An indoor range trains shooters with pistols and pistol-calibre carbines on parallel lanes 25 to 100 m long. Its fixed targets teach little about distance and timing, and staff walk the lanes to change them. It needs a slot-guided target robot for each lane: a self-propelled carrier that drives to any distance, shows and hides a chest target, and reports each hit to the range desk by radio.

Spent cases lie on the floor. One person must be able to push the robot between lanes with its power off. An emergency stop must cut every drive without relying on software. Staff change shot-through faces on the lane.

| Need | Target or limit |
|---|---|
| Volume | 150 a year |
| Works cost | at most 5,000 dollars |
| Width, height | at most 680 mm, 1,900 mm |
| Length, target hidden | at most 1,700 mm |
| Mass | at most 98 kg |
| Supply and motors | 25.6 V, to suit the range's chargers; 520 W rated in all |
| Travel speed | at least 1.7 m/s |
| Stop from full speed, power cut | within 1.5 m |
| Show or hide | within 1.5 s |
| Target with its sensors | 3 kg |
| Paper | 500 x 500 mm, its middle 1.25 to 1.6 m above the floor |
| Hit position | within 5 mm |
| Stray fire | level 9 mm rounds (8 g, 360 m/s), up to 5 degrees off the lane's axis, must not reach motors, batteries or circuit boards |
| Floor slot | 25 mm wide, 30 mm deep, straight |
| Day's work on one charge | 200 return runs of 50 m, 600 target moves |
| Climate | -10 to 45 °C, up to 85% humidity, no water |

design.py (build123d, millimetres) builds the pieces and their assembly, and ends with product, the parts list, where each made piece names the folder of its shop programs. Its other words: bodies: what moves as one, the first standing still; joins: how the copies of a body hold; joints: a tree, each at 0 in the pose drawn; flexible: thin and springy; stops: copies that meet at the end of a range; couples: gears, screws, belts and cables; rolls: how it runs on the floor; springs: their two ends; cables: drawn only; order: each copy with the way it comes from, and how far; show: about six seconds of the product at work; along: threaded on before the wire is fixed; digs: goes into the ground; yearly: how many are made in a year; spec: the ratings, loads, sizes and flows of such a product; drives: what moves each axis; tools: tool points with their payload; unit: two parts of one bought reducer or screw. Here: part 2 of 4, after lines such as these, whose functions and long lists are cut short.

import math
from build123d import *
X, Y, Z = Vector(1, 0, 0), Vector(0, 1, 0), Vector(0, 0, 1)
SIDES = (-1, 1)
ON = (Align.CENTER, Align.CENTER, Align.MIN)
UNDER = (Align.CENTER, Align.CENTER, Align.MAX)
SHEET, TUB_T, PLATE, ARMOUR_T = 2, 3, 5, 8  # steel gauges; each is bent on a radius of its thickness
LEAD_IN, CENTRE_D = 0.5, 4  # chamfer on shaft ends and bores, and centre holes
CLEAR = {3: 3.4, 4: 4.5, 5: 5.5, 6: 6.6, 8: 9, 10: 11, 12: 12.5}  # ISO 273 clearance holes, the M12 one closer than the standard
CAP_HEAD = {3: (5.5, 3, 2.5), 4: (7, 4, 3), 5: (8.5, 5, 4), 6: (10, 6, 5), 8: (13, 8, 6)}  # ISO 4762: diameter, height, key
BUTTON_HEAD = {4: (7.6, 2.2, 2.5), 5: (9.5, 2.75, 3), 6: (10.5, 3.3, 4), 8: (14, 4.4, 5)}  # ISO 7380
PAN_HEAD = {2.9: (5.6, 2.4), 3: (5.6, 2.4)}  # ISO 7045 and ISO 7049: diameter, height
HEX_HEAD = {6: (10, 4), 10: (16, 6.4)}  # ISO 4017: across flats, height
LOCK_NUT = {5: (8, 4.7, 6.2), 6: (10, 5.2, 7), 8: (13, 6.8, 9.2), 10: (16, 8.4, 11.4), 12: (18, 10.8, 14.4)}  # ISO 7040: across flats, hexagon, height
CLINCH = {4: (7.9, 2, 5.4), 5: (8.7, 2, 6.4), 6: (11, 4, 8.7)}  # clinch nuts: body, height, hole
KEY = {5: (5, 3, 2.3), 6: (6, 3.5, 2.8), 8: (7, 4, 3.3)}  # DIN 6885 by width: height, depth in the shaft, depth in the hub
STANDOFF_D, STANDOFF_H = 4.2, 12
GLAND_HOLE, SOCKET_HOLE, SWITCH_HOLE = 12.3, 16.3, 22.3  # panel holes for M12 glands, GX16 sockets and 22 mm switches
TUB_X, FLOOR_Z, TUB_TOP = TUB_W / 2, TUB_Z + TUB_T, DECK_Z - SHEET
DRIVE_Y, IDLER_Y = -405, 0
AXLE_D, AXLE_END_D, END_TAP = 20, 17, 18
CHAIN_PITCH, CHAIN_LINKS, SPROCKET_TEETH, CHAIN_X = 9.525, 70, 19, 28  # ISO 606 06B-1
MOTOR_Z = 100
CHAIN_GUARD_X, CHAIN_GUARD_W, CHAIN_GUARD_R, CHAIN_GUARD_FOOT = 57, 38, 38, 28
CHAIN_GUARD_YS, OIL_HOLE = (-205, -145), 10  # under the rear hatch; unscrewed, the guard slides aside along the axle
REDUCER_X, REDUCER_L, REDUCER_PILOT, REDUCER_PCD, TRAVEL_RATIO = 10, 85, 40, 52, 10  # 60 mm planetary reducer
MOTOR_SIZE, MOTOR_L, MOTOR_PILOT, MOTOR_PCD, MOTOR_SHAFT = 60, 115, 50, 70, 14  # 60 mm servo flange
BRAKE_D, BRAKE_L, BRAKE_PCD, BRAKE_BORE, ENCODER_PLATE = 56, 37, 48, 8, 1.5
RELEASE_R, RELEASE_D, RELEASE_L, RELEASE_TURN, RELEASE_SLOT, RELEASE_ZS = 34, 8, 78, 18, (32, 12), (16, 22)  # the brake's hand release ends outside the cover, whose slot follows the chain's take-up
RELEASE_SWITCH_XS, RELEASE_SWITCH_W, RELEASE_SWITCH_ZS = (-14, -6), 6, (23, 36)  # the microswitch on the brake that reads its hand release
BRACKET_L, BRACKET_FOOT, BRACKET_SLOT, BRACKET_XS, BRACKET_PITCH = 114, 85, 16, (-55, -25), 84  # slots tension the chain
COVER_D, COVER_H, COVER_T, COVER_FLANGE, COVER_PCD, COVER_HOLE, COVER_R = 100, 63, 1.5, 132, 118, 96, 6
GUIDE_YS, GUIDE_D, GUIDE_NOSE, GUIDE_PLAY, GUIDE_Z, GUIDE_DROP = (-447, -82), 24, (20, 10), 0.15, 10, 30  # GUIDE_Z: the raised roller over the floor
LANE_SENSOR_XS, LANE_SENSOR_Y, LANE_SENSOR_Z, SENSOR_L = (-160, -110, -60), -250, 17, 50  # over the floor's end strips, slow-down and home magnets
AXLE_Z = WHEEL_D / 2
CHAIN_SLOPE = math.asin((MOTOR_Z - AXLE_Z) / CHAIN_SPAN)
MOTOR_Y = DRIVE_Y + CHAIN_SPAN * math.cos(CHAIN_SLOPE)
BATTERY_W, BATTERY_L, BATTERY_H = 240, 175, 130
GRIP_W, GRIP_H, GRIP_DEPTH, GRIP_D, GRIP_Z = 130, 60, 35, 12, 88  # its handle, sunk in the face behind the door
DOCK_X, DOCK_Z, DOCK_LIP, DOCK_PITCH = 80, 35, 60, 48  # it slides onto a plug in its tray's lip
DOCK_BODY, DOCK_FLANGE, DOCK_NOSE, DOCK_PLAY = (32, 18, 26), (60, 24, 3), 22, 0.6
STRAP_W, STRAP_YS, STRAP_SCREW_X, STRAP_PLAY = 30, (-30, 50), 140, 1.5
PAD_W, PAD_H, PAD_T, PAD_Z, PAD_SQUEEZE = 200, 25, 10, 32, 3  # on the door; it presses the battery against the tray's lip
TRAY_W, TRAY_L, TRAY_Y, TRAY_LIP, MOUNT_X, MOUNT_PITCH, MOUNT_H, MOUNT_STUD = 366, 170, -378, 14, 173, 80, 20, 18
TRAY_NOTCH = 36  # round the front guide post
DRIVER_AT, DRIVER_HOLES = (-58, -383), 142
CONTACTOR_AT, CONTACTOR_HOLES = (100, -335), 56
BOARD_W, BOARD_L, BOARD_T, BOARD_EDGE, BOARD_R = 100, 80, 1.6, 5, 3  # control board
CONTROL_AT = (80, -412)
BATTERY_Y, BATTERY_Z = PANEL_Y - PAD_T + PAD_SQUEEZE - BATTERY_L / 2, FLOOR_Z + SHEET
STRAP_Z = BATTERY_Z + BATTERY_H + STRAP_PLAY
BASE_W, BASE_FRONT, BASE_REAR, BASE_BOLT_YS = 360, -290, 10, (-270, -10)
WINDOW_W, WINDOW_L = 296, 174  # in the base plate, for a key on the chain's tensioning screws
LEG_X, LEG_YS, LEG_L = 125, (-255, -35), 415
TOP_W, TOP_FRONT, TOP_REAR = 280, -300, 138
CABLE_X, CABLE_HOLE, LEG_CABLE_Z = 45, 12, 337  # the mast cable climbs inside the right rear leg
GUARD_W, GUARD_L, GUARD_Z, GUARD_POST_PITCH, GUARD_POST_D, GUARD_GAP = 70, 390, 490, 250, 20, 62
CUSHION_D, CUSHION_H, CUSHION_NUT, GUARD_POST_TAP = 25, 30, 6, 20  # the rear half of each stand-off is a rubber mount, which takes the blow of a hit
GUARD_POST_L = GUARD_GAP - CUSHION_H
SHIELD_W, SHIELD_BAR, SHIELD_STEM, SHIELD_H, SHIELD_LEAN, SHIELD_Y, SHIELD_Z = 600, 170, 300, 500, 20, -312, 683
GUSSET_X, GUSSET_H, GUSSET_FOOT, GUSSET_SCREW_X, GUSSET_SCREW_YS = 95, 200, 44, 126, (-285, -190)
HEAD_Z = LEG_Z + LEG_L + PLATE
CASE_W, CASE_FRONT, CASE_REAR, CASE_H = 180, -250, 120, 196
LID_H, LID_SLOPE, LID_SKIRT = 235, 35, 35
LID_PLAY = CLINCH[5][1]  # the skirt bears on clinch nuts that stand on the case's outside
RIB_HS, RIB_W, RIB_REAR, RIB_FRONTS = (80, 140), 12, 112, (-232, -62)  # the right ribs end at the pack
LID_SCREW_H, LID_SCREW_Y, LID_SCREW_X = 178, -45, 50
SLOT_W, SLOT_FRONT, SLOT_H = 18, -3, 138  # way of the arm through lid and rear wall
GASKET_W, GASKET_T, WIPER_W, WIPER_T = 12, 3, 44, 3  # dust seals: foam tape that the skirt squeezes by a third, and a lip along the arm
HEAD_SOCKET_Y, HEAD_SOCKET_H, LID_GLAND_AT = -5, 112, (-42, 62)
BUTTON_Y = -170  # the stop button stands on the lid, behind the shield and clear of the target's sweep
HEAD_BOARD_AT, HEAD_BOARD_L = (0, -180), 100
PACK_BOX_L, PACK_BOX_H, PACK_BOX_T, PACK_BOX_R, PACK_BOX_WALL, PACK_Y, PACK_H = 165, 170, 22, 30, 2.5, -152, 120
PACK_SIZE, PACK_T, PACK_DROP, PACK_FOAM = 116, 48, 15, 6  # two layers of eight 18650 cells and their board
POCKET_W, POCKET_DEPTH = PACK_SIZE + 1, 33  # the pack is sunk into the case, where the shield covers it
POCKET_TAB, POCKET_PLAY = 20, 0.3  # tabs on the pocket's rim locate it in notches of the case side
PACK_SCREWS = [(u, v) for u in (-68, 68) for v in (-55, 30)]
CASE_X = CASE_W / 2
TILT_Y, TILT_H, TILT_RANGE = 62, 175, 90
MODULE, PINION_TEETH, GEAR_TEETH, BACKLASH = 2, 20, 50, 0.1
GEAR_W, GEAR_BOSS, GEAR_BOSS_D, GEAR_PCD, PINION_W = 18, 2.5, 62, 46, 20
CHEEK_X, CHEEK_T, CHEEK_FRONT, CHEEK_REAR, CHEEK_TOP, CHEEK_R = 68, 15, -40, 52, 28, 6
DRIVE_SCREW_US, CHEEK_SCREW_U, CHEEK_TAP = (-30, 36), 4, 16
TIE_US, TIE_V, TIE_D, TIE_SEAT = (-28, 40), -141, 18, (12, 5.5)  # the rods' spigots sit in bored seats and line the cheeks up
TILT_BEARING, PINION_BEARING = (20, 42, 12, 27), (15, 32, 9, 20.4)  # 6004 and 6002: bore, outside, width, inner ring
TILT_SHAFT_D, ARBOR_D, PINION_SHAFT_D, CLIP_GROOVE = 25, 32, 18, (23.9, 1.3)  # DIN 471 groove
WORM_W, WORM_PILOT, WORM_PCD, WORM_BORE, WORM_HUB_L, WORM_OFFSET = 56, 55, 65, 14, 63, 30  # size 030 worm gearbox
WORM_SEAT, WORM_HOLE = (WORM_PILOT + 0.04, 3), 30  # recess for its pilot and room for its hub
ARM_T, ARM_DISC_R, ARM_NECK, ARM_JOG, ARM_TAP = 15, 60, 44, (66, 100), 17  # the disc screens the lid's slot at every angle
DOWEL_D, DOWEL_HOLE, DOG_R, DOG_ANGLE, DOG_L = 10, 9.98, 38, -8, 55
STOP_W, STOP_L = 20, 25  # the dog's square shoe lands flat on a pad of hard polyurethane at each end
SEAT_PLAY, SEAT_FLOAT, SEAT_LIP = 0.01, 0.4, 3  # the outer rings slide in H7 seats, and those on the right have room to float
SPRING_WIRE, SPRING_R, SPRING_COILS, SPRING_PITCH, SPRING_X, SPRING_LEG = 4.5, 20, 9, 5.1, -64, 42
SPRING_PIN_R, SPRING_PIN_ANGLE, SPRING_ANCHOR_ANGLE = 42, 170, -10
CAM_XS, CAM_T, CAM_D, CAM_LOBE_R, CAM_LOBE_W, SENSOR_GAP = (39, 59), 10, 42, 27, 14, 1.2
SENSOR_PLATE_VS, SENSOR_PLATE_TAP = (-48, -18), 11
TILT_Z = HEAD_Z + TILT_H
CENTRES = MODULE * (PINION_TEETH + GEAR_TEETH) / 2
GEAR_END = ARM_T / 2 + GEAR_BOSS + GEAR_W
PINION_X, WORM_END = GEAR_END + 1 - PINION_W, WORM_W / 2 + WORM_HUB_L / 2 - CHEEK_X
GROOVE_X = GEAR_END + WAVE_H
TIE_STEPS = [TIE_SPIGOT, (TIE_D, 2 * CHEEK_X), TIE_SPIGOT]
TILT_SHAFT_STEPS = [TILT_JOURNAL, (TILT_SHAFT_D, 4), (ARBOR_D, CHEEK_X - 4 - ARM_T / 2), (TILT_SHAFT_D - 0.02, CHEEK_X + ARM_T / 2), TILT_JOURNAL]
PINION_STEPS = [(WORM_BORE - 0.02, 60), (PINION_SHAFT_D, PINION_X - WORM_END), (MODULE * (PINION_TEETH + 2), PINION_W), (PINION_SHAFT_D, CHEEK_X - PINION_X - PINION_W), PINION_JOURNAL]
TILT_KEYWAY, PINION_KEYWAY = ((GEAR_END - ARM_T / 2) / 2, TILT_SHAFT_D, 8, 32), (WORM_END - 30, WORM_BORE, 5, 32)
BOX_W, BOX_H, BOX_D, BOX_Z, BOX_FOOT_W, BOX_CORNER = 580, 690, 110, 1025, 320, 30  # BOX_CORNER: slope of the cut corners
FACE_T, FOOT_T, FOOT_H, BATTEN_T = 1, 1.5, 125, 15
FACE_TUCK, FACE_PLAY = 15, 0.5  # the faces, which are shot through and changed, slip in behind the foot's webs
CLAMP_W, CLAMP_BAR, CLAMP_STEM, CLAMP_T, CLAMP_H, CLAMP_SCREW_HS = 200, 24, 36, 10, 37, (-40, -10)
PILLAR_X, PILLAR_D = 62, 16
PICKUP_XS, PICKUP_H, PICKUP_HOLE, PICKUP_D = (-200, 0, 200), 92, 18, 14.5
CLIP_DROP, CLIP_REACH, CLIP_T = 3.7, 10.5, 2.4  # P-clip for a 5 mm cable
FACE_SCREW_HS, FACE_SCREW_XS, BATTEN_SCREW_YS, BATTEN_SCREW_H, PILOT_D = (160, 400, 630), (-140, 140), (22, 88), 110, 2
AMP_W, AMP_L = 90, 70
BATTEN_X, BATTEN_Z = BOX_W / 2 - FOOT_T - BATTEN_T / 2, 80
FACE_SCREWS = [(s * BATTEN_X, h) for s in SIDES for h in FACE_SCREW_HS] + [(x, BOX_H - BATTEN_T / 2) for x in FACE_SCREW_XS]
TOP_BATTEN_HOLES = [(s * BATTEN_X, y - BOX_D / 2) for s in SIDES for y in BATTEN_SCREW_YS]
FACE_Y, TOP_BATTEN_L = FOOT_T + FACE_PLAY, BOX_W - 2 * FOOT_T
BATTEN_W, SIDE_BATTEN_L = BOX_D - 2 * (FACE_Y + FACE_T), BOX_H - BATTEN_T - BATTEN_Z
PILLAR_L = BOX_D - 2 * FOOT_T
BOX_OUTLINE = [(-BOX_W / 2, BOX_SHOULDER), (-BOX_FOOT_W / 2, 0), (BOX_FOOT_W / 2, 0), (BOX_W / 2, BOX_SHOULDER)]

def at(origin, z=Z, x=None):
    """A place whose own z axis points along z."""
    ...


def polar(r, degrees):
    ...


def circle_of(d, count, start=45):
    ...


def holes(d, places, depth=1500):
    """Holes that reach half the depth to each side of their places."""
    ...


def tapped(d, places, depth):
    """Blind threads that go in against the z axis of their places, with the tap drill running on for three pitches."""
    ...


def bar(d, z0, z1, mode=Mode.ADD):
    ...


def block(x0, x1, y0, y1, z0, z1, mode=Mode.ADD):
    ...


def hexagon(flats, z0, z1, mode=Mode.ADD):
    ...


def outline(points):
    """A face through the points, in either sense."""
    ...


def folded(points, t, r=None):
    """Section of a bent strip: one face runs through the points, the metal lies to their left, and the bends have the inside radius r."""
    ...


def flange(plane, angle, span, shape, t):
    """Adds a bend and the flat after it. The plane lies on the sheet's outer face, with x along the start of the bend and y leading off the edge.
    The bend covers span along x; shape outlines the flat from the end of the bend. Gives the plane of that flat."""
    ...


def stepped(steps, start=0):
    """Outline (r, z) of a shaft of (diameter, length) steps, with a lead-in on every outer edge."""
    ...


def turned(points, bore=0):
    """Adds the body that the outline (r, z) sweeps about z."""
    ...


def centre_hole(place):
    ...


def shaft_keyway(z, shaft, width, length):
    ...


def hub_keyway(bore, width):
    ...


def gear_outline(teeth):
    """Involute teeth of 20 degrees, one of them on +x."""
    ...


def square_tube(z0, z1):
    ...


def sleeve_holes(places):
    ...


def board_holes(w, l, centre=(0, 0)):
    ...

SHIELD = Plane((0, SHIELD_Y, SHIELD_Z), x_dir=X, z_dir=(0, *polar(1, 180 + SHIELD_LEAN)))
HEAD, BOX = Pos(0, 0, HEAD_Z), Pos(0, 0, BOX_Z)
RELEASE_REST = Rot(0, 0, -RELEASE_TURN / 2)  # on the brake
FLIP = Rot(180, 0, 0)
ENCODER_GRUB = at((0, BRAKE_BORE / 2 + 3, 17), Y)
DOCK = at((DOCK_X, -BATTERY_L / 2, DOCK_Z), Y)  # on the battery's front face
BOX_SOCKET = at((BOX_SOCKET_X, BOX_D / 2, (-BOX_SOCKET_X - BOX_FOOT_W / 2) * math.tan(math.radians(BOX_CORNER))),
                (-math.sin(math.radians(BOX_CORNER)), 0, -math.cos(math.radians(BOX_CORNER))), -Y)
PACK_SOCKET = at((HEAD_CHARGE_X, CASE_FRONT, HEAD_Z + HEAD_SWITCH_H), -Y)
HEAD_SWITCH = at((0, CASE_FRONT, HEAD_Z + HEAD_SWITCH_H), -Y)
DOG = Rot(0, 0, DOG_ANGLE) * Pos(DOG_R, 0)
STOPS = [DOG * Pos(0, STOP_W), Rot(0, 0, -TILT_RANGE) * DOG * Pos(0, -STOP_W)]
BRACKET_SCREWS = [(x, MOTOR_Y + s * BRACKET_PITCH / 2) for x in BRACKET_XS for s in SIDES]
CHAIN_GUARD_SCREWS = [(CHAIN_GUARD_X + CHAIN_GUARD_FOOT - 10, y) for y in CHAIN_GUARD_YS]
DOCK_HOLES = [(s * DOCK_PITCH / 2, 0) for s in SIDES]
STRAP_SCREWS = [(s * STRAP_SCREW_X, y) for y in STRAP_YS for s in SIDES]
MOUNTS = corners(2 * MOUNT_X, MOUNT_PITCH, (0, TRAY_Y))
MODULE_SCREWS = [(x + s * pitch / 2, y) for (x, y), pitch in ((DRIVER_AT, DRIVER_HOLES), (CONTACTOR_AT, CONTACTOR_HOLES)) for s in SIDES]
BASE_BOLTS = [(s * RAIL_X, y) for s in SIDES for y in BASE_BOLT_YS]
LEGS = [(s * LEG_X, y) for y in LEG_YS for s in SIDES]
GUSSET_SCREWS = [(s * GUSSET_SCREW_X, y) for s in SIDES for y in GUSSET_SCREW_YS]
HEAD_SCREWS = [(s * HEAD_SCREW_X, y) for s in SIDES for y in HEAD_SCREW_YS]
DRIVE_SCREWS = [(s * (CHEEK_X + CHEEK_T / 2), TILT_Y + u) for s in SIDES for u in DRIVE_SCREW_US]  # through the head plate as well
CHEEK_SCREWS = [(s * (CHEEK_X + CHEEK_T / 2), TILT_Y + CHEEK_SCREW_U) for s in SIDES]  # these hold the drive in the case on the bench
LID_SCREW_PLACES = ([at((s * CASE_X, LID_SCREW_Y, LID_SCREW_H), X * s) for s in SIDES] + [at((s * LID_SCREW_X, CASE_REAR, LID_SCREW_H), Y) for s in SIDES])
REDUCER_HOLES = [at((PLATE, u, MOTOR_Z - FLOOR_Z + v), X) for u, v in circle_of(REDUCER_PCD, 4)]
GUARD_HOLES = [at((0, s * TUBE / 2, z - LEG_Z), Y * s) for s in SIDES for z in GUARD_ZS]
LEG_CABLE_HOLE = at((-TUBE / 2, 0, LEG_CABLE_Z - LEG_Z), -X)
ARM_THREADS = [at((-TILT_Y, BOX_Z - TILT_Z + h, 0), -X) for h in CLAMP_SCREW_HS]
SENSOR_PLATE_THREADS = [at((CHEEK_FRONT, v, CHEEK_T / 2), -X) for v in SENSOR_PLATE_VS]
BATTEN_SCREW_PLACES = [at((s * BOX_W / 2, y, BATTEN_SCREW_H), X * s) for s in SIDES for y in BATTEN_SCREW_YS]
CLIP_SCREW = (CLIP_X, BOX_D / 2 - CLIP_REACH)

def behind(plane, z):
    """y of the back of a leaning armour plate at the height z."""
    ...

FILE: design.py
def make_chain_guard():
    """A web beside the chain, with a roof over it and a foot turned outward. The web's outer face is z = 0; x runs downrange and y up."""
    t, front, rear, toe = SHEET, DRIVE_Y - CHAIN_GUARD_R, MOTOR_Y + CHAIN_GUARD_R, DRIVE_Y + AXLE_D
    eaves = [(y, AXLE_Z + (y - DRIVE_Y) * math.tan(CHAIN_SLOPE) + (CHAIN_GUARD_R - t) / math.cos(CHAIN_SLOPE)) for y in (front, rear)]
    run, wide, foot, low = math.dist(*eaves), CHAIN_GUARD_W - 2 * t, CHAIN_GUARD_FOOT - t, FLOOR_Z + 2 * t
    with BuildPart() as guard:
        with BuildSketch():
            add(outline([(front, low), (rear, low), *eaves[::-1]]))
            with Locations((DRIVE_Y, low)):
                SlotCenterToCenter(2 * (AXLE_Z - low), AXLE_D + 6, rotation=90, mode=Mode.SUBTRACT)
        extrude(amount=-t)
        flange(Plane(eaves[0], x_dir=Vector(eaves[1]) - Vector(eaves[0]), z_dir=Z), 90, (0, run), [(0, 0), (run, 0), (run, wide), (0, wide)], t)
        flange(Plane((0, low, -t), x_dir=X, z_dir=-Z), 90, (toe, rear), [(toe, 0), (rear, 0), (rear, foot), (toe, foot)], t)
        holes(CLEAR[5], [at((y, FLOOR_Z, x - CHAIN_GUARD_X), Y) for x, y in CHAIN_GUARD_SCREWS], 10)
        holes(OIL_HOLE, [at((MOTOR_Y, MOTOR_Z + CHAIN_GUARD_R, CHAIN_X - CHAIN_GUARD_X + 2), (*polar(1, 90 + math.degrees(CHAIN_SLOPE)), 0), Z)], 10)
    return guard.part


def make_motor_bracket():
    height = MOTOR_Z - FLOOR_Z
    with BuildPart() as bracket:
        with BuildSketch(Plane.XZ):
            add(folded([(PLATE - BRACKET_FOOT, 0), (PLATE, 0), (PLATE, height + 38)], PLATE))
        extrude(amount=BRACKET_L / 2, both=True)
        chamfer(bracket.edges().filter_by(Axis.X).group_by(Axis.Z)[-1], 30)
        holes(REDUCER_PILOT + 0.2, [at((0, 0, height), X)])
        holes(CLEAR[5], REDUCER_HOLES)
        with BuildSketch():
            with Locations(*[(x - REDUCER_X, y - MOTOR_Y) for x, y in BRACKET_SCREWS]):
                SlotOverall(BRACKET_SLOT, CLEAR[6], rotation=90)
        extrude(amount=PLATE, mode=Mode.SUBTRACT)
    return bracket.part


def make_reducer():
    with BuildPart() as case:
        with BuildSketch(Plane.XY.offset(-REDUCER_L)):
            RectangleRounded(MOTOR_SIZE, MOTOR_SIZE, 4)
        extrude(amount=8)
        bar(MOTOR_SIZE, -REDUCER_L, 0)
        bar(REDUCER_PILOT, 0, 3)
        bar(17.1, -20, 3, Mode.SUBTRACT)
        bar(44.1, -50, -20, Mode.SUBTRACT)
        bar(30.1, -REDUCER_L, -50, Mode.SUBTRACT)
        bar(MOTOR_PILOT + 0.04, -REDUCER_L, 4 - REDUCER_L, Mode.SUBTRACT)
        holes(CLEAR[5], circle_of(MOTOR_PCD, 4))
        holes(5, circle_of(REDUCER_PCD, 4), 24)
    return case.part


def make_reducer_output():
    with BuildPart() as output:
        turned([(22, -49.9), (22, -20.1), (8.5, -20.1), (8.5, 6), (MOTOR_SHAFT / 2, 6), (MOTOR_SHAFT / 2, 39.5), (MOTOR_SHAFT / 2 - LEAD_IN, 40)])
        bar(10.2, -50, -35, Mode.SUBTRACT)
        shaft_keyway(CHAIN_X - REDUCER_X + 10, MOTOR_SHAFT, 5, 20)
    return output.part


def make_reducer_input():
    with BuildPart() as sun:
        turned([(15, 5 - REDUCER_L), (15, -50.1), (5, -50.1), (5, -35.1)])
        bar(MOTOR_SHAFT, -REDUCER_L, 30 - REDUCER_L, Mode.SUBTRACT)
        block(0, MOTOR_SHAFT / 2 + KEY[5][2], -2.5, 2.5, -REDUCER_L, 30 - REDUCER_L, Mode.SUBTRACT)
    return sun.part


def make_travel_motor():
    with BuildPart() as motor:
        with BuildSketch():
            RectangleRounded(MOTOR_SIZE, MOTOR_SIZE, 4)
        extrude(amount=-10)
        with BuildSketch() as stack:
            Rectangle(MOTOR_SIZE, MOTOR_SIZE)
            chamfer(stack.vertices(), 9)
        extrude(amount=-MOTOR_L)
        bar(MOTOR_PILOT, 0, 3)
        block(-9, 9, 0, MOTOR_SIZE / 2 + 6, -39, -21)  # socket of the phase lead
        bar(31, 18 - MOTOR_L, -14, Mode.SUBTRACT)
        bar(15.1, -MOTOR_L, 3, Mode.SUBTRACT)
        holes(5, circle_of(MOTOR_PCD, 4), 20)
        holes(3, [(*p, -MOTOR_L) for p in circle_of(BRAKE_PCD, 3, 90)], 20)
    return motor.part


def make_travel_rotor():
    with BuildPart() as rotor:
        turned([(BRAKE_BORE / 2, -MOTOR_L - 57), (BRAKE_BORE / 2, -MOTOR_L - 5), (7.5, -MOTOR_L - 5), (7.5, 18.1 - MOTOR_L), (15, 18.1 - MOTOR_L), (15, -14.1), (7.5, -14.1), (7.5, 3),
                (MOTOR_SHAFT / 2, 3), (MOTOR_SHAFT / 2, 29.5), (MOTOR_SHAFT / 2 - LEAD_IN, 30)])
        block(0, MOTOR_SHAFT / 2 + 2, -2.5, 2.5, 8, 28)  # its keys
        block(-1, 1, 0, BRAKE_BORE / 2 + 0.8, -MOTOR_L - 17, -MOTOR_L - 7)
    return rotor.part


def make_brake():
    with BuildPart() as brake:
        bar(BRAKE_D, 0, 5)
        bar(BRAKE_D - 1, 10.6, 14.5)  # armature
        bar(BRAKE_D, 14.7, BRAKE_L)
        bar(BRAKE_D, RELEASE_ZS[0] - 0.05, RELEASE_ZS[1] + 0.05, Mode.SUBTRACT)  # track of the release ring
        bar(BRAKE_D - 2, 14.7, BRAKE_L)
        with Locations(*circle_of(BRAKE_PCD, 3, 90)):
            Cylinder(3, 16, align=ON)
        with Locations(RELEASE_REST * Pos(0, -RELEASE_R)):
            block(*RELEASE_SWITCH_XS, -RELEASE_SWITCH_W / 2, 10, *RELEASE_SWITCH_ZS)  # release switch on its pad
            block(RELEASE_SWITCH_XS[1], -RELEASE_D / 2, -1, 1, 25, 27)  # its plunger, which the lever at rest holds in
        holes(19, [(0, 0)])
        holes(CLEAR[3], circle_of(BRAKE_PCD, 3, 90))
    return brake.part


def make_brake_release():
    """A ring whose ramps lift the armature as its lever is turned, and stay past their crest."""
    with BuildPart() as ring:
        bar(BRAKE_D + 6, *RELEASE_ZS)
        with Locations((0, -RELEASE_R)):
            bar(RELEASE_D + 4, *RELEASE_ZS)
            bar(RELEASE_D, RELEASE_ZS[1], RELEASE_L)
        fillet(ring.edges().group_by(Axis.Z)[-1], 2)
        holes(BRAKE_D - 1.9, [(0, 0)])
    return ring.part


def make_brake_disc():
    with BuildPart() as disc:
        bar(40, 5.2, 10.4)
        bar(18, 5, 19)
        holes(BRAKE_BORE, [(0, 0)])
        block(-1, 1, 0, BRAKE_BORE / 2 + 1, 0, 20, Mode.SUBTRACT)
    return disc.part


def make_encoder():
    with BuildPart() as encoder:
        bar(BRAKE_D, 0, ENCODER_PLATE)  # plate under the brake's screws
        bar(40, 0, 14)
        holes(16.1, [(0, 0)])
        bar(32, 8, 10, Mode.SUBTRACT)
        holes(CLEAR[3], circle_of(BRAKE_PCD, 3, 90))
    return encoder.part


def make_encoder_disc():
    with BuildPart() as disc:
        bar(16, 2, 20)
        bar(31, 8.5, 9.5)
        holes(BRAKE_BORE, [(0, 0)])
        holes(3, [ENCODER_GRUB], 10)
    return disc.part


def cover_profile():
    """The inside of the brake cover as (r, z), from the middle of its end to the rim."""
    return [(0, COVER_H - COVER_T), (COVER_D / 2 - COVER_T, COVER_H - COVER_T), (COVER_D / 2 - COVER_T, 0), (COVER_FLANGE / 2, 0)]


def make_brake_cover():
    with BuildPart() as cover:
        with BuildSketch(Plane.XZ):
            add(folded(cover_profile(), COVER_T, COVER_R / 2))
        revolve(axis=Axis.Z)
        holes(CLEAR[4], circle_of(COVER_PCD, 3, 90))
        with BuildSketch(Plane.XY.offset(COVER_H)):
            with Locations((0, -RELEASE_R)):
                SlotOverall(*RELEASE_SLOT)
        extrude(amount=-COVER_T, mode=Mode.SUBTRACT)
    return cover.part


# ================================================================ supply and controls
def dock_section(play=0):
    """The battery plug's nose, keyed by one cut corner."""
    w, h = (size / 2 + play / 2 for size in DOCK_BODY[:2])
    return outline([(-w, -h), (w - 5, -h), (w, 5 - h), (w, h), (-w, h)])


def make_battery():
    with BuildPart() as battery:
        Box(BATTERY_W, BATTERY_L, BATTERY_H, align=ON)
        chamfer(battery.edges(), 3)
        with Locations(at((0, BATTERY_L / 2, GRIP_Z), Y)):
            Box(GRIP_W, GRIP_H, GRIP_DEPTH, align=UNDER, mode=Mode.SUBTRACT)
        with Locations(at((0, (BATTERY_L - GRIP_D) / 2 - 1, GRIP_Z), X)):
            Cylinder(GRIP_D / 2, GRIP_W)
        with Locations(DOCK):
            Box(DOCK_FLANGE[0] + 4, DOCK_FLANGE[1] + 4, 2 * DOCK_FLANGE[2], align=ON, mode=Mode.SUBTRACT)
        extrude(DOCK * dock_section(DOCK_PLAY), DOCK_NOSE + 1, mode=Mode.SUBTRACT)  # the socket, with its contacts deep inside
    return battery.part


def make_battery_plug():
    with BuildPart() as dock:
        extrude(dock_section(), DOCK_NOSE)
        chamfer(dock.edges().group_by(Axis.Z)[-1], 2)
        Box(*DOCK_FLANGE, align=ON)
        Box(*DOCK_BODY, align=UNDER)
        holes(CLEAR[4], DOCK_HOLES)
    return dock.part


def make_battery_tray():
    front, dock = -BATTERY_L / 2 - SHEET, Pos(0, 0, SHEET) * DOCK
    with BuildPart() as tray:
        with BuildSketch(Plane.YZ):
            add(folded([(front, DOCK_LIP), (front, 0), (BATTERY_L / 2, 0)], SHEET))
        extrude(amount=STRAP_SCREW_X + 12, both=True)
        holes(CLEAR[6], [(x, y - BATTERY_Y) for x, y in STRAP_SCREWS])
        with Locations(dock):
            Box(DOCK_BODY[0] + DOCK_PLAY, DOCK_BODY[1] + DOCK_PLAY, 10, mode=Mode.SUBTRACT)
            holes(CLINCH[4][2], DOCK_HOLES, 10)
    return tray.part


def make_battery_strap():
    half = [(BATTERY_W / 2 + STRAP_PLAY, STRAP_Z - BATTERY_Z), (BATTERY_W / 2 + STRAP_PLAY, 0), (STRAP_SCREW_X + 12, 0)]
    with BuildPart() as strap:
        with BuildSketch(Plane.XZ):
            add(folded([(-x, z) for x, z in half[::-1]] + half, SHEET))
        extrude(amount=STRAP_W / 2, both=True)
        holes(CLEAR[6], [(s * STRAP_SCREW_X, 0) for s in SIDES])
    return strap.part


def make_battery_pad():
    with BuildPart() as pad:
        with BuildSketch():
            RectangleRounded(PAD_W, PAD_H, 2)
        extrude(amount=PAD_T)
    return pad.part


def make_electronics_tray():
    with BuildPart() as tray:
        with BuildSketch(Plane.YZ):
            add(folded([(TRAY_Y - TRAY_L / 2, TRAY_LIP), (TRAY_Y - TRAY_L / 2, 0), (TRAY_Y + TRAY_L / 2, 0), (TRAY_Y + TRAY_L / 2, TRAY_LIP)], SHEET))
        extrude(amount=TRAY_W / 2, both=True)
        with BuildSketch():
            with Locations((0, GUIDE_YS[0] - TRAY_NOTCH)):
                SlotCenterToCenter(2 * TRAY_NOTCH, TRAY_NOTCH, rotation=90)
        extrude(amount=TRAY_LIP, mode=Mode.SUBTRACT)
        holes(CLEAR[6], MOUNTS)
        holes(CLINCH[4][2], MODULE_SCREWS)
        holes(STANDOFF_D, board_holes(BOARD_W, BOARD_L, CONTROL_AT))
    return tray.part


def make_rubber_mount():
    with BuildPart() as mount:
        turned([(3, -MOUNT_STUD), (3, 0), (10, 0), (10, 2), (9, MOUNT_H / 2), (10, MOUNT_H - 2), (10, MOUNT_H), (3, MOUNT_H), (3, MOUNT_H + MOUNT_STUD)])
    return mount.part


def make_servo_driver():
    with BuildPart() as driver:
        Box(DRIVER_HOLES + 10, 90, 3, align=ON)
        block(-64, 64, -45, 35, 0, 34)
        block(-60, 60, 35, 45, 14, 30)  # plug strip
        with Locations((0, -12, 34)):
            with GridLocations(8, 0, 15, 1):
                Box(4, 56, 10, mode=Mode.SUBTRACT)
        holes(CLEAR[4], [(s * DRIVER_HOLES / 2, 0) for s in SIDES])
    return driver.part


def make_contactor():
    with BuildPart() as contactor:
        Box(CONTACTOR_HOLES + 12, 24, 3, align=ON)
        block(-20, 20, -26, 24, 0, 40)
        fillet(contactor.edges().filter_by(Axis.Y).group_by(Axis.Z)[-1], 10)
        with Locations(*[at((s * 10, 24, 24), Y) for s in SIDES]):
            Cylinder(5, 10, align=ON)
        block(-8, 8, -31, -26, 24, 32)  # coil plug
        holes(CLEAR[4], [(s * CONTACTOR_HOLES / 2, 0) for s in SIDES])
    return contactor.part


def circuit_board(w, l):
    with BuildPart() as board:
        with BuildSketch():
            RectangleRounded(w, l, BOARD_R)
        extrude(amount=BOARD_T)
        holes(3.2, board_holes(w, l))
    return board.part


def make_control_board():
    return circuit_board(BOARD_W, BOARD_L)


def make_head_board():
    return circuit_board(BOARD_W, HEAD_BOARD_L)


def make_amplifier_board():
    return circuit_board(AMP_W, AMP_L)


def make_stop_button():
    with BuildPart() as button:
        turned([(11, -13), (11, 0), (14.7, 0), (14.7, 11), (9, 11), (9, 20), (20, 20), (20, 30), (17, 36), (10, 39)])
    return button.part


def make_isolator():
    with BuildPart() as switch:
        turned([(11, -13), (11, 0), (20, 0), (20, 6), (16, 8), (16, 14)])
        block(-5, 5, -19, 19, 14, 32)
    return switch.part


def make_contact_block():
    with BuildPart() as contacts:
        block(-15, 15, -15, 15, -19, -TUB_T)  # the collar that holds the switch in the wall
        block(-14, 14, -19, 19, -47, -19)
        bar(22, -15, 0, Mode.SUBTRACT)
    return contacts.part


def make_panel_nut(d, flats, height):
    with BuildPart() as nut:
        hexagon(flats, 0, height)
        holes(d, [(0, 0)])
    return nut.part


def make_socket():
    """GX16: it comes from behind, and the panel's back lies on z = 0."""
    with BuildPart() as socket:
        turned([(4.5, -12), (4.5, -7.5), (8, -7.5), (8, -2.5), (9.5, -2.5), (9.5, 0), (8, 0), (8, 11.5)])
        bar(13.2, 1, 11.5, Mode.SUBTRACT)
        with Locations(*circle_of(7.6, 4)):
            Cylinder(0.5, 8, align=ON)  # four of its pins
    return socket.part


def make_socket_cap():
    with BuildPart() as cap:
        turned([(9.5, 2.5), (9.5, 11), (8.5, 12)])
        bar(16, 0, 9.5, Mode.SUBTRACT)
    return cap.part


def make_angled_plug():
    with BuildPart() as plug:
        turned([(9.5, 2.5), (9.5, 12), (8, 12), (8, 36), (5, 39)])
        with Locations(at((0, 0, 30), -Y)):
            Cylinder(6.5, 16, align=ON)
            Cylinder(4.5, 26, align=ON)
        bar(16, 0, 10.5, Mode.SUBTRACT)
    return plug.part


def make_gland():
    with BuildPart() as gland:
        turned([(6, -7), (6, 0), (5.5, 0), (5.5, 6), (7.5, 6), (7.5, 17), (5, 21)])
        hexagon(15, 0, 5)
        hexagon(15, 7, 13)
        holes(5.5, [(0, 0)])
    return gland.part


def make_antenna():
    with BuildPart() as antenna:
        turned([(6, -9), (6, 0), (23, 0), (23, 6), (19, 12), (10, 14)])
    return antenna.part


def make_proximity_switch(d):
    with BuildPart() as switch:
        turned([(d / 2 - 0.5, 0), (d / 2, 0.5), (d / 2, SENSOR_L - 8), (d / 2 - 1, SENSOR_L - 8), (d / 2 - 1, SENSOR_L)])
    return switch.part

def make_grommet(hole, bore, panel, rim):
    with BuildPart() as grommet:
        turned([(rim / 2, -2), (rim / 2, 0), (hole / 2, 0), (hole / 2, panel), (hole / 2 + 1.2, panel), (hole / 2 - 0.3, panel + 2.5)])
        holes(bore, [(0, 0)])
    return grommet.part


# ================================================================ stand
def make_base_plate():
    with BuildPart() as plate:
        with BuildSketch():
            with Locations((0, (BASE_FRONT + BASE_REAR) / 2)):
                RectangleRounded(BASE_W, BASE_REAR - BASE_FRONT, 6)
            with Locations((0, sum(LEG_YS) / 2)):
                RectangleRounded(WINDOW_W, WINDOW_L, 10, mode=Mode.SUBTRACT)
        extrude(amount=PLATE)
        holes(CLEAR[6], BASE_BOLTS + LEGS)  # those under the legs are vents
        holes(CABLE_HOLE, [(CABLE_X, LEG_YS[1])])
    return plate.part


def make_rear_leg():
    with BuildPart() as leg:
        square_tube(0, LEG_L)
    return leg.part


def make_front_leg():
    with BuildPart() as leg:
        square_tube(0, LEG_L)
        sleeve_holes(GUARD_HOLES)
    return leg.part


def make_cable_leg():
    with BuildPart() as leg:
        square_tube(0, LEG_L)
        holes(CABLE_HOLE, [LEG_CABLE_HOLE], 10)
    return leg.part


def make_head_plate():
    with BuildPart() as plate:
        with BuildSketch():
            with Locations((0, (TOP_FRONT + TOP_REAR) / 2)):
                RectangleRounded(TOP_W, TOP_REAR - TOP_FRONT, 6)
        extrude(amount=-PLATE)
        holes(CLEAR[6], HEAD_SCREWS + DRIVE_SCREWS)
        holes(13, CHEEK_SCREWS)  # room for the heads under the case
        holes(CLEAR[8], GUSSET_SCREWS)
        holes(CABLE_HOLE, [LEGS[-1]])
    return plate.part


def make_leg_guard():
    with BuildPart() as guard:
        with BuildSketch():
            RectangleRounded(GUARD_W, GUARD_L, 3)
        extrude(amount=ARMOUR_T)
    return guard.part


def make_guard_post():
    with BuildPart() as post:
        turned(stepped([(GUARD_POST_D, GUARD_POST_L)], -GUARD_POST_L))
        tapped(6, [(0, 0, 0)], GUARD_POST_TAP)
    return post.part


def make_guard_cushion():
    r = CUSHION_D / 2
    with BuildPart() as mount:
        turned([(3, -CUSHION_H - MOUNT_STUD), (3, -CUSHION_H), (r, -CUSHION_H), (r, 0)])
        bar(6, -CUSHION_NUT, 0, Mode.SUBTRACT)
    return mount.part


def make_shield():
    neck = SHIELD_H - SHIELD_BAR
    half = [(SHIELD_STEM / 2, 0), (SHIELD_STEM / 2, neck), (SHIELD_W / 2, neck), (SHIELD_W / 2, SHIELD_H)]
    with BuildPart() as shield:
        with BuildSketch() as blank:
            add(outline(half + [(-x, y) for x, y in half[::-1]]))
            fillet(blank.vertices(), ARMOUR_T / 2)
        extrude(amount=-ARMOUR_T)
    return shield.part


def make_right_gusset():
    t, front, rear, knee = PLATE, GUSSET_SCREW_YS[0] - 18, GUSSET_SCREW_YS[1] + 18, PACK_Y - PACK_BOX_L / 2 - 5
    tip = behind(SHIELD, HEAD_Z + GUSSET_H)
    web = [(front, 2 * t), (front, 16), (behind(SHIELD, HEAD_Z + 26), 26), (tip, GUSSET_H), (tip + 25, GUSSET_H), (knee, 70), (knee, 32), (rear, 32), (rear, 2 * t)]
    with BuildPart() as gusset:
        block(2 * t, GUSSET_FOOT, front, rear, 0, t)
        flange(Plane((2 * t, 0, 0), x_dir=-Y, z_dir=-Z), 90, (-rear, -front), [(-y, z - 2 * t) for y, z in web], t)
        holes(CLEAR[8], [(GUSSET_SCREW_X - GUSSET_X, y) for y in GUSSET_SCREW_YS])
    return gusset.part


def make_left_gusset():
    with BuildPart() as gusset:
        add(mirror(make_right_gusset(), Plane.YZ, mode=Mode.PRIVATE))
    return gusset.part


# ================================================================ head
def make_case_floor():
    with BuildPart() as floor:
        with BuildSketch(Plane.YZ):
            add(folded([(CASE_FRONT, CASE_H), (CASE_FRONT, 0), (CASE_REAR, 0), (CASE_REAR, CASE_H)], SHEET))
        extrude(amount=CASE_X - SHEET, both=True)
        block(-SLOT_W / 2, SLOT_W / 2, 0, CASE_REAR, SLOT_H, CASE_H, Mode.SUBTRACT)
        holes(CLINCH[6][2], HEAD_SCREWS)
        holes(CLEAR[6], DRIVE_SCREWS + CHEEK_SCREWS)
        holes(SWITCH_HOLE, [HEAD.inverse() * HEAD_SWITCH], 10)
        holes(SOCKET_HOLE, [HEAD.inverse() * PACK_SOCKET], 10)
        holes(STANDOFF_D, board_holes(BOARD_W, HEAD_BOARD_L, HEAD_BOARD_AT))
        holes(CLINCH[5][2], LID_SCREW_PLACES[2:], 10)
    return floor.part


def make_left_case_side():
    with BuildPart() as side:
        with BuildSketch() as blank:
            with Locations((CASE_FRONT, 0)):
                Rectangle(CASE_REAR - CASE_FRONT, CASE_H, align=Align.MIN)
            fillet(blank.vertices().group_by(Axis.Y)[0], 2 * SHEET)
        extrude(amount=SHEET)
        holes(CLINCH[5][2], [(LID_SCREW_Y, LID_SCREW_H)])
    return side.part


def make_right_case_side():
    with BuildPart() as side:
        add(make_left_case_side())
        holes(SOCKET_HOLE, [(HEAD_SOCKET_Y, HEAD_SOCKET_H)])
        with BuildSketch():
            with Locations((PACK_Y, PACK_H - PACK_DROP)):
                RectangleRounded(POCKET_W, POCKET_W, SHEET)
                for turn in (0, 90):
                    Rectangle(POCKET_W + 2 * (SHEET + POCKET_PLAY), POCKET_TAB + 2 * POCKET_PLAY, rotation=turn)
        extrude(amount=SHEET, mode=Mode.SUBTRACT)
        holes(CLINCH[4][2], [(PACK_Y + u, PACK_H + v) for u, v in PACK_SCREWS])
    return side.part


def make_pack_pocket():
    """A pan whose rim is welded behind the window of the right case side. The pack lies on z = 0."""
    t, half = SHEET, POCKET_W / 2
    bend, high = half - t, POCKET_DEPTH - 2 * t  # where the bends begin, and the flat from them to the rim
    wall = [(bend - 1, 0), (bend - 1, 3), (half - 0.3, 3), (half - 0.3, high), (POCKET_TAB / 2, high), (POCKET_TAB / 2, high + t)]
    with BuildPart() as pocket:
        block(-bend, bend, -bend, bend, -t, 0)
        for way in (X, -X, Y, -Y):
            flange(Plane(way * bend - Z * t, x_dir=Z.cross(way), z_dir=-Z), 90, (1 - bend, bend - 1), wall + [(-u, v) for u, v in wall[::-1]], t)
        holes(CABLE_HOLE, [(0, 0)])
    return pocket.part


def rib(front):
    with BuildPart() as strip:
        with BuildSketch():
            RectangleRounded(RIB_REAR - front, RIB_W, 3, align=(Align.MAX, Align.CENTER))
        extrude(amount=PLATE)
    return strip.part


def make_long_rib():
    return rib(RIB_FRONTS[0])


def make_short_rib():
    return rib(RIB_FRONTS[1])


def make_head_lid():
    t, middle = SHEET, (CASE_FRONT + CASE_REAR) / 2
    setback, gap = 2 * t * math.tan(math.pi / 8), 0.9 * t
    top_x, top_y = (size / 2 + LID_PLAY + t - LID_SLOPE for size in (CASE_W, CASE_REAR - CASE_FRONT))
    long = LID_SLOPE * math.sqrt(2) - 2 * setback
    with BuildPart() as lid:
        block(setback - top_x, top_x - setback, middle - top_y + setback, middle + top_y - setback, -t, 0)
        for way, reach, half in ((X, top_x, top_y), (-X, top_x, top_y), (Y, top_y, top_x), (-Y, top_y, top_x)):
            near, far = half - setback - 1, half - gap + (setback + long) / math.sqrt(2)
            hip = [(near, 0), (near, 3), (half - gap + (setback + 3) / math.sqrt(2), 3), (far, long)]
            slope = flange(Plane(Y * middle + way * (reach - setback), x_dir=way.cross(Z), z_dir=Z), 45, (-near, near), hip + [(-u, v) for u, v in hip[::-1]], t)
            flange(Plane(slope.origin + slope.y_dir * long, slope.x_dir, slope.z_dir), 45, (-far, far), [(-far, 0), (far, 0), (far, LID_SKIRT - setback), (-far, LID_SKIRT - setback)], t)
        block(-SLOT_W / 2, SLOT_W / 2, SLOT_FRONT, CASE_REAR + 10, -LID_H, 1, Mode.SUBTRACT)
        holes(CLEAR[5], [Pos(0, 0, -LID_H) * place for place in LID_SCREW_PLACES], 10)
        holes(GLAND_HOLE, [LID_GLAND_AT], 10)
        holes(SWITCH_HOLE, [(0, BUTTON_Y)], 10)
    return lid.part


def make_lid_gasket():
    with BuildPart() as gasket:
        with BuildSketch():
            with Locations((0, (CASE_FRONT + CASE_REAR) / 2)):
                RectangleRounded(CASE_W + 2 * GASKET_T, CASE_REAR - CASE_FRONT + 2 * GASKET_T, GASKET_T)
                Rectangle(CASE_W, CASE_REAR - CASE_FRONT, mode=Mode.SUBTRACT)
            with Locations((0, CASE_REAR)):
                Rectangle(SLOT_W, 4 * GASKET_T, mode=Mode.SUBTRACT)  # its ends lie beside the arm's slot
        extrude(amount=-GASKET_W)
    return gasket.part


def make_slot_wiper():
    front, rear = SLOT_FRONT - 12, CASE_REAR - LID_SLOPE - 2
    with BuildPart() as wiper:
        with BuildSketch():
            with Locations((0, front)):
                RectangleRounded(WIPER_W, rear - front, 6, align=(Align.CENTER, Align.MIN))
            with Locations((0, TILT_Y - ARM_NECK / 2 - 1)):
                Rectangle(ARM_T + 0.6, 100, align=(Align.CENTER, Align.MIN), mode=Mode.SUBTRACT)
        extrude(amount=WIPER_T)
    return wiper.part


def make_pack_box():
    wall, t = PACK_BOX_WALL, PACK_BOX_T
    with BuildPart() as box:
        with BuildSketch():
            RectangleRounded(PACK_BOX_L, PACK_BOX_H, PACK_BOX_R)
        extrude(amount=t)
        fillet(box.edges().group_by(Axis.Z)[-1], 10)
        offset(amount=-wall, openings=box.faces().sort_by(Axis.Z)[0])
        with BuildSketch(Plane.XY.offset(t - 1)):  # cradle round the pack
            with Locations((0, -PACK_DROP)):
                Rectangle(PACK_SIZE + 5, PACK_SIZE + 5)
                Rectangle(POCKET_W, POCKET_W, mode=Mode.SUBTRACT)
        extrude(amount=-15)
        with Locations(*PACK_SCREWS):
            Cylinder(6.5, t - 1, align=ON)
            bar(9, 5, t, Mode.SUBTRACT)
        holes(CLEAR[4], PACK_SCREWS)
        block(-PACK_BOX_L, PACK_BOX_L, LID_H - LID_SLOPE - LID_SKIRT - PACK_H - 2, PACK_BOX_H, 0, SHEET + LID_PLAY + 1, Mode.SUBTRACT)  # the lid's skirt slides behind
    return box.part


def make_head_pack():
    with BuildPart() as pack:
        Box(PACK_SIZE, PACK_SIZE, PACK_T, align=ON)
        fillet(pack.edges().filter_by(Axis.Z), 8)
        fillet(pack.edges().group_by(Axis.Z)[0], 3)  # its shrink sleeve rounds the edges that go into the pocket
        bar(CABLE_HOLE - 1, -8, 0)  # sleeve of its leads
    return pack.part


def make_pack_foam():
    with BuildPart() as foam:
        with BuildSketch():
            RectangleRounded(PACK_SIZE - 10, PACK_SIZE - 10, 5)
        extrude(amount=-PACK_FOAM)
    return foam.part


# ================================================================ tilt drive
def bored_seat(place, d, depth, way):
    """A seat that opens on z = 0 with a lead-in."""
    with Locations(place):
        bar(d, 0, way * depth, Mode.SUBTRACT)
        with Locations(Location() if way > 0 else FLIP):
            Cone(d / 2 + LEAD_IN, d / 2 - LEAD_IN, 2 * LEAD_IN, align=ON, mode=Mode.SUBTRACT)


def seat_size(bearing, way):
    return bearing[1] + SEAT_PLAY, bearing[2] + (SEAT_FLOAT if way > 0 else 0)


def bearing_seat(place, bearing, way):
    """Its lip bears on the outer ring only."""
    bored_seat(place, *seat_size(bearing, way), way)
    holes(bearing[1] - 2 * SEAT_LIP, [place])


def cheek_outline():
    with BuildSketch(mode=Mode.PRIVATE) as blank:
        with Locations((CHEEK_FRONT, SHEET - TILT_H)):
            RectangleRounded(CHEEK_REAR - CHEEK_FRONT, CHEEK_TOP + TILT_H - SHEET, CHEEK_R, align=Align.MIN)
    return blank.face()


def cheek_threads(way):
    return [at((u, SHEET - TILT_H, way * CHEEK_T / 2), -Y) for u in (*DRIVE_SCREW_US, CHEEK_SCREW_U)]


def cheek(way):
    """What both cheeks share. The inner face is z = 0 and the tilt shaft is the z axis."""
    with BuildPart() as plate:
        extrude(cheek_outline(), way * CHEEK_T)
        bearing_seat((0, 0), TILT_BEARING, way)
        for u in TIE_US:
            bored_seat((u, TIE_V), *TIE_SEAT, way)
        holes(CLEAR[6], [(u, TIE_V) for u in TIE_US])
        tapped(6, cheek_threads(way), CHEEK_TAP)
    return plate.part


def make_left_cheek():
    with BuildPart() as plate:
        add(cheek(-1))
        with Locations((0, -CENTRES)):
            bar(WORM_SEAT[0], -WORM_SEAT[1], 0, Mode.SUBTRACT)
            holes(WORM_HOLE, [(0, 0)])
            holes(CLEAR[6], circle_of(WORM_PCD, 4))
        holes(DOWEL_HOLE, [polar(SPRING_PIN_R, SPRING_ANCHOR_ANGLE)])
    return plate.part


def make_right_cheek():
    with BuildPart() as plate:
        add(cheek(1))
        bearing_seat((0, -CENTRES), PINION_BEARING, 1)
        holes(DOWEL_HOLE, STOPS)
        tapped(5, SENSOR_PLATE_THREADS, SENSOR_PLATE_TAP)
    return plate.part


def spacer(steps, thread):
    length = sum(step[1] for step in steps)
    with BuildPart() as rod:
        turned(stepped(steps, -length / 2))
        tapped(thread, [at((0, 0, s * length / 2), Z * s) for s in SIDES], END_TAP)
    return rod.part


def make_tie_rod():
    return spacer(TIE_STEPS, 6)


def tilt_shaft_outline():
    return stepped(TILT_SHAFT_STEPS, -CHEEK_X - TILT_BEARING[2])


def make_tilt_shaft():
    with BuildPart() as shaft:
        turned(tilt_shaft_outline())
        bar(ARBOR_D, GROOVE_X, GROOVE_X + CLIP_GROOVE[1], Mode.SUBTRACT)
        bar(CLIP_GROOVE[0], GROOVE_X, GROOVE_X + CLIP_GROOVE[1])
        shaft_keyway(*TILT_KEYWAY)
        centre_hole((0, 0, tilt_shaft_outline()[-1][1]))
    return shaft.part


def pinion_outline():
    return stepped(PINION_STEPS, WORM_END - PINION_STEPS[0][1])


def make_pinion_shaft():
    with BuildPart() as shaft:
        turned(pinion_outline())
        with BuildSketch(Plane.XY.offset(PINION_X)):
            Circle(MODULE * PINION_TEETH)
            add(gear_outline(PINION_TEETH), mode=Mode.SUBTRACT)
        extrude(amount=PINION_W, mode=Mode.SUBTRACT)
        shaft_keyway(*PINION_KEYWAY)
        centre_hole(at((0, 0, pinion_outline()[0][1]), -Z))
    return shaft.part


def gear_blank():
    return stepped([(GEAR_BOSS_D, GEAR_BOSS), (MODULE * (GEAR_TEETH + 2), GEAR_W)])


def make_tilt_gear():
    with BuildPart() as gear:
        turned(gear_blank(), TILT_SHAFT_D)
        with BuildSketch(Plane.XY.offset(GEAR_BOSS)):
            Circle(MODULE * GEAR_TEETH)
            add(gear_outline(GEAR_TEETH), mode=Mode.SUBTRACT)
        extrude(amount=GEAR_W, mode=Mode.SUBTRACT)
        hub_keyway(TILT_SHAFT_D, TILT_KEYWAY[2])
        holes(6, circle_of(GEAR_PCD, 4))  # tapped M6
        holes(DOWEL_HOLE, [DOG])
    return gear.part


def make_target_arm():
    half, top, (low, high) = ARM_NECK / 2, BOX_Z - TILT_Z, ARM_JOG
    neck = [(-half, 0), (-half, low), (-TILT_Y, high), (-TILT_Y, top), (ARM_NECK - TILT_Y, top), (ARM_NECK - TILT_Y, high + 18), (half, low + 18), (half, 0)]
    with BuildPart() as arm:
        with BuildSketch(Plane.XY.offset(-ARM_T / 2)) as blank:
            Circle(ARM_DISC_R)
            add(outline(neck))
            fillet(blank.vertices().filter_by(lambda v: 10 < v.Y < top - 1), 6)
        extrude(amount=ARM_T)
        holes(TILT_SHAFT_D, [(0, 0)])
        hub_keyway(TILT_SHAFT_D, TILT_KEYWAY[2])
        holes(CLEAR[6], circle_of(GEAR_PCD, 4))
        holes(DOWEL_HOLE, [polar(SPRING_PIN_R, SPRING_PIN_ANGLE)])
        tapped(6, ARM_THREADS, ARM_TAP)
    return arm.part


def make_limit_cam():
    with BuildPart() as cam:
        with BuildSketch(Plane.XY.offset(-CAM_T / 2)):
            Rectangle(2 * CAM_LOBE_R, CAM_LOBE_W, align=(Align.MIN, Align.CENTER))
            Circle(CAM_LOBE_R, mode=Mode.INTERSECT)
            Circle(CAM_D / 2)
        extrude(amount=CAM_T)
        holes(TILT_SHAFT_D, [(0, 0)])
        with Locations(at((0, 0, 0), -Y)):
            Cylinder(2.5, CAM_D, align=ON, mode=Mode.SUBTRACT)  # tapped M5
    return cam.part


def make_sensor_plate():
    with BuildPart() as plate:
        with BuildSketch() as blank:
            add(outline([(GEAR_END + 3, 12), (GEAR_END + 3, -12), (CHEEK_X - 4, SENSOR_PLATE_VS[0] - 9), (CHEEK_X + CHEEK_T, SENSOR_PLATE_VS[0] - 9), (CHEEK_X + CHEEK_T, 12)]))
            fillet(blank.vertices(), 3)
        extrude(amount=TUB_T)
        holes(8.3, [(x, 0) for x in CAM_XS])
        holes(CLEAR[5], [(CHEEK_X + CHEEK_T / 2, v) for v in SENSOR_PLATE_VS])
    return plate.part


def stop_block(bore):
    with BuildPart() as stop:
        Box(STOP_W, STOP_W, STOP_L, align=ON)
        holes(bore, [(0, 0)])
    return stop.part


def make_stop_sleeve():
    return stop_block(DOWEL_D)


def make_dog_shoe():
    return stop_block(DOWEL_HOLE)


def spring_line():
    """The torsion spring's centre line: tip of the fixed leg, coil angles and height, tip of the moving leg. It winds tighter as the target falls."""
    lag = math.degrees(math.acos((SPRING_R + SPRING_WIRE / 2 + DOWEL_D / 2) / SPRING_PIN_R))
    first, last = SPRING_ANCHOR_ANGLE - lag, SPRING_PIN_ANGLE + lag
    height = SPRING_PITCH * (SPRING_COILS + (first - last) % 360 / 360)
    tip = lambda angle, way, z: Vector(*polar(SPRING_R, angle), z) + Vector(polar(SPRING_LEG, angle + 90 * way))
    return tip(first, 1, 0), first, last, height, tip(last, -1, height)


def make_torsion_spring():
    start, first, last, height, end = spring_line()
    with BuildPart() as spring:
        bar(2 * SPRING_R + SPRING_WIRE, -SPRING_WIRE / 2 - 0.1, height + SPRING_WIRE / 2 + 0.1)
        holes(2 * SPRING_R - SPRING_WIRE, [(0, 0)])
        for tip, angle in ((start, first), (end, last)):
            with Locations(at(tip, Vector(*polar(SPRING_R, angle), tip.Z) - tip, Z)):
                Cylinder(SPRING_WIRE / 2 - 0.02, SPRING_LEG - 2, align=ON)
    return spring.part


def make_tilt_gearmotor():
    """Origin on the output axis, in the face that bears on the left cheek."""
    with BuildPart() as unit:
        block(-40, 40, -57, 40, 0, WORM_W)
        fillet(unit.edges().filter_by(Axis.Z), 10)
        bar(WORM_PILOT, -2.5, WORM_W + 2.5)
        with Locations(at((-40, -WORM_OFFSET, WORM_W / 2), -X)):
            bar(48, -2, 5)
            bar(80, 5, 15)  # IEC 56 B14 flange
            bar(63, 15, 132)
            bar(56, 132, 140)
        holes(25.1, [(0, 0)])
        bar(52, 19.9, WORM_W - 19.9, Mode.SUBTRACT)
        holes(6, circle_of(WORM_PCD, 4), 24)
    return unit.part


def make_worm_wheel():
    with BuildPart() as wheel:
        bar(25, (WORM_W - WORM_HUB_L) / 2, (WORM_W + WORM_HUB_L) / 2)
        bar(50, 20, WORM_W - 20)
        holes(WORM_BORE, [(0, 0)])
        hub_keyway(WORM_BORE, PINION_KEYWAY[2])
    return wheel.part


def make_inner_ring(bearing):
    with BuildPart() as ring:
        turned([(bearing[3] / 2, 0), (bearing[3] / 2, bearing[2])], bearing[0])
    return ring.part


def make_outer_ring(bearing):
    with BuildPart() as ring:
        bar(bearing[1], 0, bearing[2])
        holes(bearing[3] + 0.1, [(0, 0)])
        holes(bearing[1] - 5, [(0, 0, 0), (0, 0, bearing[2])], 0.6)  # the seals lie a little deep
    return ring.part


# ================================================================ target box
def make_target_clamp():
    low, neck, top = CLAMP_SCREW_HS[0] - 10, CLAMP_H - CLAMP_BAR / 2, CLAMP_H + CLAMP_BAR / 2
    half = [(CLAMP_STEM / 2, low), (CLAMP_STEM / 2, neck), (CLAMP_W / 2, neck), (CLAMP_W / 2, top)]
    with BuildPart() as clamp:
        with BuildSketch() as blank:
            add(outline(half + [(-x, h) for x, h in half[::-1]]))
            fillet(blank.vertices(), 4)
        extrude(amount=CLAMP_T)
        holes(CLEAR[6], [(0, h) for h in CLAMP_SCREW_HS])
        holes(CLEAR[8], [(s * PILLAR_X, CLAMP_H) for s in SIDES])
    return clamp.part


def make_box_foot():
    with BuildPart() as foot:
        with BuildSketch(Plane.XZ):
            add(folded([(-BOX_W / 2, FOOT_H), *BOX_OUTLINE, (BOX_W / 2, FOOT_H)], FOOT_T))
        extrude(amount=-BOX_D)
        holes(SOCKET_HOLE, [BOX_SOCKET], 10)
        holes(CLEAR[5], BATTEN_SCREW_PLACES, 10)
        holes(CLINCH[4][2], [CLIP_SCREW])
        holes(STANDOFF_D, board_holes(AMP_W, AMP_L, (0, BOX_D / 2)))
    return foot.part


def make_foot_web():
    x, slope = BOX_W / 2 - FOOT_T, math.radians(BOX_CORNER)
    heel = BOX_FOOT_W / 2 - FOOT_T * math.tan(slope / 2)
    half = [(heel, FOOT_T), (x, FOOT_T + (x - heel) * math.tan(slope)), (x, FOOT_H)]
    with BuildPart() as web:
        with BuildSketch() as blank:
            add(outline(half + [(-u, h) for u, h in half[::-1]]))
            fillet(blank.vertices(), 3)
        extrude(amount=-FOOT_T)
        holes(CLEAR[8], [(s * PILLAR_X, CLAMP_H) for s in SIDES])
    return web.part


def make_sensor_web():
    with BuildPart() as web:
        add(make_foot_web())
        holes(PICKUP_HOLE, [(x, PICKUP_H) for x in PICKUP_XS])
    return web.part


def make_box_pillar():
    return spacer([(PILLAR_D, PILLAR_L)], 8)


def pilots(places):
    for place, depth in places:
        with Locations(place):
            Cylinder(PILOT_D / 2, depth, align=UNDER, mode=Mode.SUBTRACT)


def side_batten_pilots():
    """(place, depth) of each pilot hole; the batten stands on z = 0 with its outer face toward +x."""
    return ([(at((0, s * BATTEN_W / 2, h - BATTEN_Z), Y * s), 13) for s in SIDES for h in FACE_SCREW_HS]
            + [(at((0, y - BOX_D / 2, SIDE_BATTEN_L)), 24) for y in BATTEN_SCREW_YS])


def side_batten_holes():
    return [at((BATTEN_T / 2, y - BOX_D / 2, BATTEN_SCREW_H - BATTEN_Z), X) for y in BATTEN_SCREW_YS]


def make_side_batten():
    with BuildPart() as batten:
        Box(BATTEN_T, BATTEN_W, SIDE_BATTEN_L, align=ON)
        pilots(side_batten_pilots())
        holes(CLEAR[5], side_batten_holes())
    return batten.part


def top_batten_pilots():
    return [(at((x, s * BATTEN_W / 2, -BATTEN_T / 2), Y * s), 13) for s in SIDES for x in FACE_SCREW_XS]


def make_top_batten():
    with BuildPart() as batten:
        Box(TOP_BATTEN_L, BATTEN_W, BATTEN_T, align=UNDER)
        pilots(top_batten_pilots())
        holes(CLEAR[3], TOP_BATTEN_HOLES)
    return batten.part


def make_target_face():
    with BuildPart() as face:
        with BuildSketch():
            with Locations((0, FOOT_H - FACE_TUCK)):
                RectangleRounded(TOP_BATTEN_L - 2 * FACE_PLAY, BOX_H - FOOT_H + FACE_TUCK, 2, align=(Align.CENTER, Align.MIN))
        extrude(amount=-FACE_T)
        holes(CLEAR[3], FACE_SCREWS)
    return face.part


def make_cable_clip():
    """A P-clip under z = 0, round a cable along x."""
    with BuildPart() as clip:
        block(-5, 5, -CLIP_REACH - 5, 0, -CLIP_T, 0)
        with Locations(at((0, 0, -CLIP_DROP), X)):
            Cylinder(CLIP_DROP, 10)
        holes(5, [at((0, 0, -CLIP_DROP), X)])
        holes(4.4, [(0, -CLIP_REACH)])
    return clip.part


def make_shock_sensor():
    with BuildPart() as sensor:
        turned([(4, -44), (PICKUP_D / 2, -40), (PICKUP_D / 2, 2), (9, 2), (9, 4), (7, 5)])
    return sensor.part


# ================================================================ standard fasteners
def make_cap_screw(d, length):
    head, high, key = CAP_HEAD[d]
    with BuildPart() as screw:
        turned([(d / 2 - 0.5, -length), (d / 2, 0.5 - length), (d / 2, 0), (head / 2, 0), (head / 2, 0.9 * high), (0.45 * head, high)])
        hexagon(key, 0.45 * high, high, Mode.SUBTRACT)
    return screw.part


def make_button_screw(d, length):
    head, high, key = BUTTON_HEAD[d]
    with BuildPart() as screw:
        with BuildSketch(Plane.XZ):
            with BuildLine():
                Polyline((0.22 * head, high), (0, high), (0, -length), (d / 2 - 0.5, -length), (d / 2, 0.5 - length), (d / 2, 0), (head / 2, 0), (head / 2, 0.15 * high))
                ThreePointArc((head / 2, 0.15 * high), (0.38 * head, 0.68 * high), (0.22 * head, high))
            make_face()
        revolve(axis=Axis.Z)
        hexagon(key, 0.4 * high, high, Mode.SUBTRACT)
    return screw.part


def make_pan_screw(d, length, point=0.4):
    head, high = PAN_HEAD[d]
    with BuildPart() as screw:
        turned([(max(d / 2 - point, 0.3), -length), (d / 2, point - length), (d / 2, 0), (head / 2, 0), (head / 2, 0.45 * high), (0.29 * head, high)])
        for w, l in ((0.7, 3), (3, 0.7)):
            block(-w / 2, w / 2, -l / 2, l / 2, 1, high, Mode.SUBTRACT)
    return screw.part


def make_hex_bolt(d, length):
    with BuildPart() as bolt:
        turned([(d / 2 - 0.6, -length), (d / 2, 0.6 - length), (d / 2, 0)])
        hexagon(HEX_HEAD[d][0], 0, HEX_HEAD[d][1])
    return bolt.part


def make_set_screw(d, length):
    with BuildPart() as screw:
        turned([(d / 2 - 0.6, -length), (d / 2, 0.6 - length), (d / 2, 0)])
        hexagon(d / 2, -0.4 * d, 0, Mode.SUBTRACT)
    return screw.part


def make_lock_nut(d):
    flats, body, high = LOCK_NUT[d]
    with BuildPart() as nut:
        hexagon(flats, 0, body)
        turned([(0.47 * flats, body), (0.4 * flats, high)])
        holes(d, [(0, 0)])
    return nut.part


def make_washer(bore, outside, t):
    with BuildPart() as washer:
        bar(outside, 0, t)
        holes(bore, [(0, 0)])
    return washer.part
